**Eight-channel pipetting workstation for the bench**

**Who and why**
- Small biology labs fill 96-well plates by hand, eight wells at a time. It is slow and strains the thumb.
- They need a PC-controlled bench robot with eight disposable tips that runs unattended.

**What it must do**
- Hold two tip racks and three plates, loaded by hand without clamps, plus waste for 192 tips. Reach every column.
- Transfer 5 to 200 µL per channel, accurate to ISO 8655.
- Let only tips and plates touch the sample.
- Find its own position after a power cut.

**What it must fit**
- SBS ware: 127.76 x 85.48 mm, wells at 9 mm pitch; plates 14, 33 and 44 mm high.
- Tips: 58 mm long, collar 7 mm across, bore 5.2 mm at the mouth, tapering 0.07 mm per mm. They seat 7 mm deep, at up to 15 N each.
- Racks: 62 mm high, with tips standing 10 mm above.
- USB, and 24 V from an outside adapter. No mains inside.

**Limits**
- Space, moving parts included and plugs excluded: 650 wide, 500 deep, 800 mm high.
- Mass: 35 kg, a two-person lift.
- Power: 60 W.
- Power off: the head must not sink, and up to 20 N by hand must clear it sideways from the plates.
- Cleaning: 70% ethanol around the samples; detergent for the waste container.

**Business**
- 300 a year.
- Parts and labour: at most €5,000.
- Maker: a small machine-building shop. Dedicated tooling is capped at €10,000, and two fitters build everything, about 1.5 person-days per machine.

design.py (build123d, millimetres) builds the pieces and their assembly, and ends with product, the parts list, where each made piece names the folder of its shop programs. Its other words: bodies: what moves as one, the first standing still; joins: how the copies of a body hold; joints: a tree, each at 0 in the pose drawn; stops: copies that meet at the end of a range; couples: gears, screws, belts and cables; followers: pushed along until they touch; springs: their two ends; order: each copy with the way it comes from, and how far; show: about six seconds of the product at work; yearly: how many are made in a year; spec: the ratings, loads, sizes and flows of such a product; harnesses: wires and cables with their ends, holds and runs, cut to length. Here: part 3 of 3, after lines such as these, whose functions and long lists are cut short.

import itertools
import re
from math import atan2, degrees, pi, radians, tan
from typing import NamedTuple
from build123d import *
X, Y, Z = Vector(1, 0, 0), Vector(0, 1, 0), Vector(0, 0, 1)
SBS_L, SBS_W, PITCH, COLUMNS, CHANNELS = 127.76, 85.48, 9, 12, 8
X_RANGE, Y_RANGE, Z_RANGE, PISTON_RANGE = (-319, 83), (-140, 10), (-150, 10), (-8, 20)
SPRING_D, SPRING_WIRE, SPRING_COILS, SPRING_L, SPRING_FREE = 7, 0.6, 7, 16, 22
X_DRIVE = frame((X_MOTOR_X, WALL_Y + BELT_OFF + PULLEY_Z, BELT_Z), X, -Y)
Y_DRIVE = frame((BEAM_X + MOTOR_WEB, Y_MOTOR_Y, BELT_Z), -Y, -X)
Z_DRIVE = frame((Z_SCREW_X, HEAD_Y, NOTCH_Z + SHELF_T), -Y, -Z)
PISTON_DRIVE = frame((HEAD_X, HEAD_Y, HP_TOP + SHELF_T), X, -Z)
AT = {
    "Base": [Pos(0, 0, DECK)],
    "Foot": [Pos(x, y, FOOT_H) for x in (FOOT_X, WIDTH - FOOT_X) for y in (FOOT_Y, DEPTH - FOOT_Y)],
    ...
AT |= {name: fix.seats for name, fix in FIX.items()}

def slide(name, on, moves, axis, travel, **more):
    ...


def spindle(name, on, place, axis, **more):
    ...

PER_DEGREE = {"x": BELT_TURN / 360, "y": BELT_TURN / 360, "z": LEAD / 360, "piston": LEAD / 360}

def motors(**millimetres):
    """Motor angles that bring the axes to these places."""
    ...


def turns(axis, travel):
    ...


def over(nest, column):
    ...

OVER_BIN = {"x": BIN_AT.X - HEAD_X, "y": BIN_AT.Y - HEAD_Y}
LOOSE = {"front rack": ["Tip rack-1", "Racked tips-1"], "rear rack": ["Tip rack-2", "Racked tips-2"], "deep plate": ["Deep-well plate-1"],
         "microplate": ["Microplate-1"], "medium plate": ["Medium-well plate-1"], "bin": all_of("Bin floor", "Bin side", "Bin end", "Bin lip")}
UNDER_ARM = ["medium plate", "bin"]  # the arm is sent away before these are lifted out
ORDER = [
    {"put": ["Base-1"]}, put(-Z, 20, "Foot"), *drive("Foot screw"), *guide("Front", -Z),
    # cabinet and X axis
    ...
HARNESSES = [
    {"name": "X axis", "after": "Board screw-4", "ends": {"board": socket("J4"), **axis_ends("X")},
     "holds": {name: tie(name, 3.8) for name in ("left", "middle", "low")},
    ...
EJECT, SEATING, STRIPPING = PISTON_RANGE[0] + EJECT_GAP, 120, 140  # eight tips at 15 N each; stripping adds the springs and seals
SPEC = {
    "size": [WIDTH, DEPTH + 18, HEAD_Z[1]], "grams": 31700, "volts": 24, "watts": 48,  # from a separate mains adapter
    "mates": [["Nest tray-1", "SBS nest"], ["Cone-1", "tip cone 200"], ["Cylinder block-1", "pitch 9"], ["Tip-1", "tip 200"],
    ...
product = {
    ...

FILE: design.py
    "joints": [
        spindle("x motor", "frame", X_DRIVE, -Y, range=turns("x", X_RANGE)), spindle("x idler", "frame", AT["X idler"][0], -Y),
        slide("x", "frame", "arm", X, X_RANGE),
        spindle("y motor", "arm", Y_DRIVE, X, range=turns("y", Y_RANGE)), spindle("y idler", "arm", AT["Y idler"][0], X),
        slide("y", "arm", "z unit", Y, Y_RANGE),
        # no lock holds Z: the program limits its depth over each nest, and its whole range is free over the bin
        spindle("z motor", "z unit", Z_DRIVE, -Z, range=turns("z", Z_RANGE), after=motors(**OVER_BIN)),
        slide("z", "z unit", "head", Z, Z_RANGE),
        spindle("piston motor", "head", PISTON_DRIVE, -Z, range=turns("piston", PISTON_RANGE)),
        slide("piston", "head", "pistons", Z, PISTON_RANGE),
        slide("eject", "head", "ejector", Z, [EJECT, 0]),
        spindle("power", "frame", AT["Switch rocker"][0] * Pos(0, 0, -1), X, range=[0, 20]),
        *[slide(f"tip {n}", "head", f"tip {n}", -Z, [0, 10], comes_out=True, holds_by=[f"Tip-{n}", f"Cone-{n}"]) for n in range(1, CHANNELS + 1)],
        *[slide(name, "frame", name, Z, [0, 15], loose=True) for name in LOOSE if name not in UNDER_ARM],
        *[slide(name, "frame", name, Z, [0, 15], comes_out=True, holds_by="hand", after=motors(**over(0, 6))) for name in UNDER_ARM],
    ],
    "stops": [*[{"joint": axis.lower(), "at": end, "between": [f"{axis} block-1", f"{axis} bumper-{n + 1}"]}
                for axis, travel in (("X", X_RANGE), ("Y", Y_RANGE), ("Z", Z_RANGE), ("Piston", PISTON_RANGE)) for n, end in enumerate(travel)],
              {"joint": "eject", "at": 0, "between": ["Ejector plate-1", "Cone-1"]}],
    "couples": [
        *[{"follows": a.lower(), "drive": f"{a.lower()} motor", "ratio": PER_DEGREE["x"], "between": [f"Belt clamp-{n}", f"Pulley-{n}"], "belt": f"{a} belt-1"}
          for n, a in enumerate("XY", 1)],
        *[{"follows": f"{a.lower()} idler", "drive": f"{a.lower()} motor", "between": [f"{a} idler-1", f"Pulley-{n}"], "belt": f"{a} belt-1"} for n, a in enumerate("XY", 1)],
        *[{"follows": a.lower(), "drive": f"{a.lower()} motor", "ratio": PER_DEGREE["z"], "between": [f"Lead nut-{n}", f"{a} screw-1"]} for n, a in enumerate(("Z", "Piston"), 1)],
    ],
    "followers": [{"joint": "eject", "between": ["Ejector rod-1", "Piston bar-1"], "toward": 1},
                  # nothing pushes a tip up: its taper holds it until the sleeve strips it, and it then falls into the bin
                  *[{"joint": f"tip {n}", "between": [f"Tip-{n}", f"Ejector sleeve-{n}"], "toward": -1} for n in range(1, CHANNELS + 1)]],
    "springs": [{"copy": f"Ejector spring-{n + 1}", "from": ["head", at.position], "to": ["ejector", at.position + Z * SPRING_L]} for n, at in enumerate(AT["Ejector spring"])],
    "order": ORDER,
    "harnesses": HARNESSES,
    "spec": SPEC,
    "show": [{"move": motors(**over(1, 3)), "seconds": 1}, {"move": motors(z=-145), "seconds": 0.7}, {"move": motors(piston=16), "seconds": 0.5},
             {"move": motors(z=0), "seconds": 0.6}, {"move": motors(**over(3, 9)), "seconds": 0.7}, {"move": motors(z=-104), "seconds": 0.5},
             {"move": motors(piston=-2), "seconds": 0.5}, {"move": motors(z=0), "seconds": 0.5},
             {"move": motors(**OVER_BIN), "seconds": 0.8}, {"move": motors(z=-100), "seconds": 0.4},
             {"move": motors(piston=PISTON_RANGE[0]), "seconds": 0.4}],
}
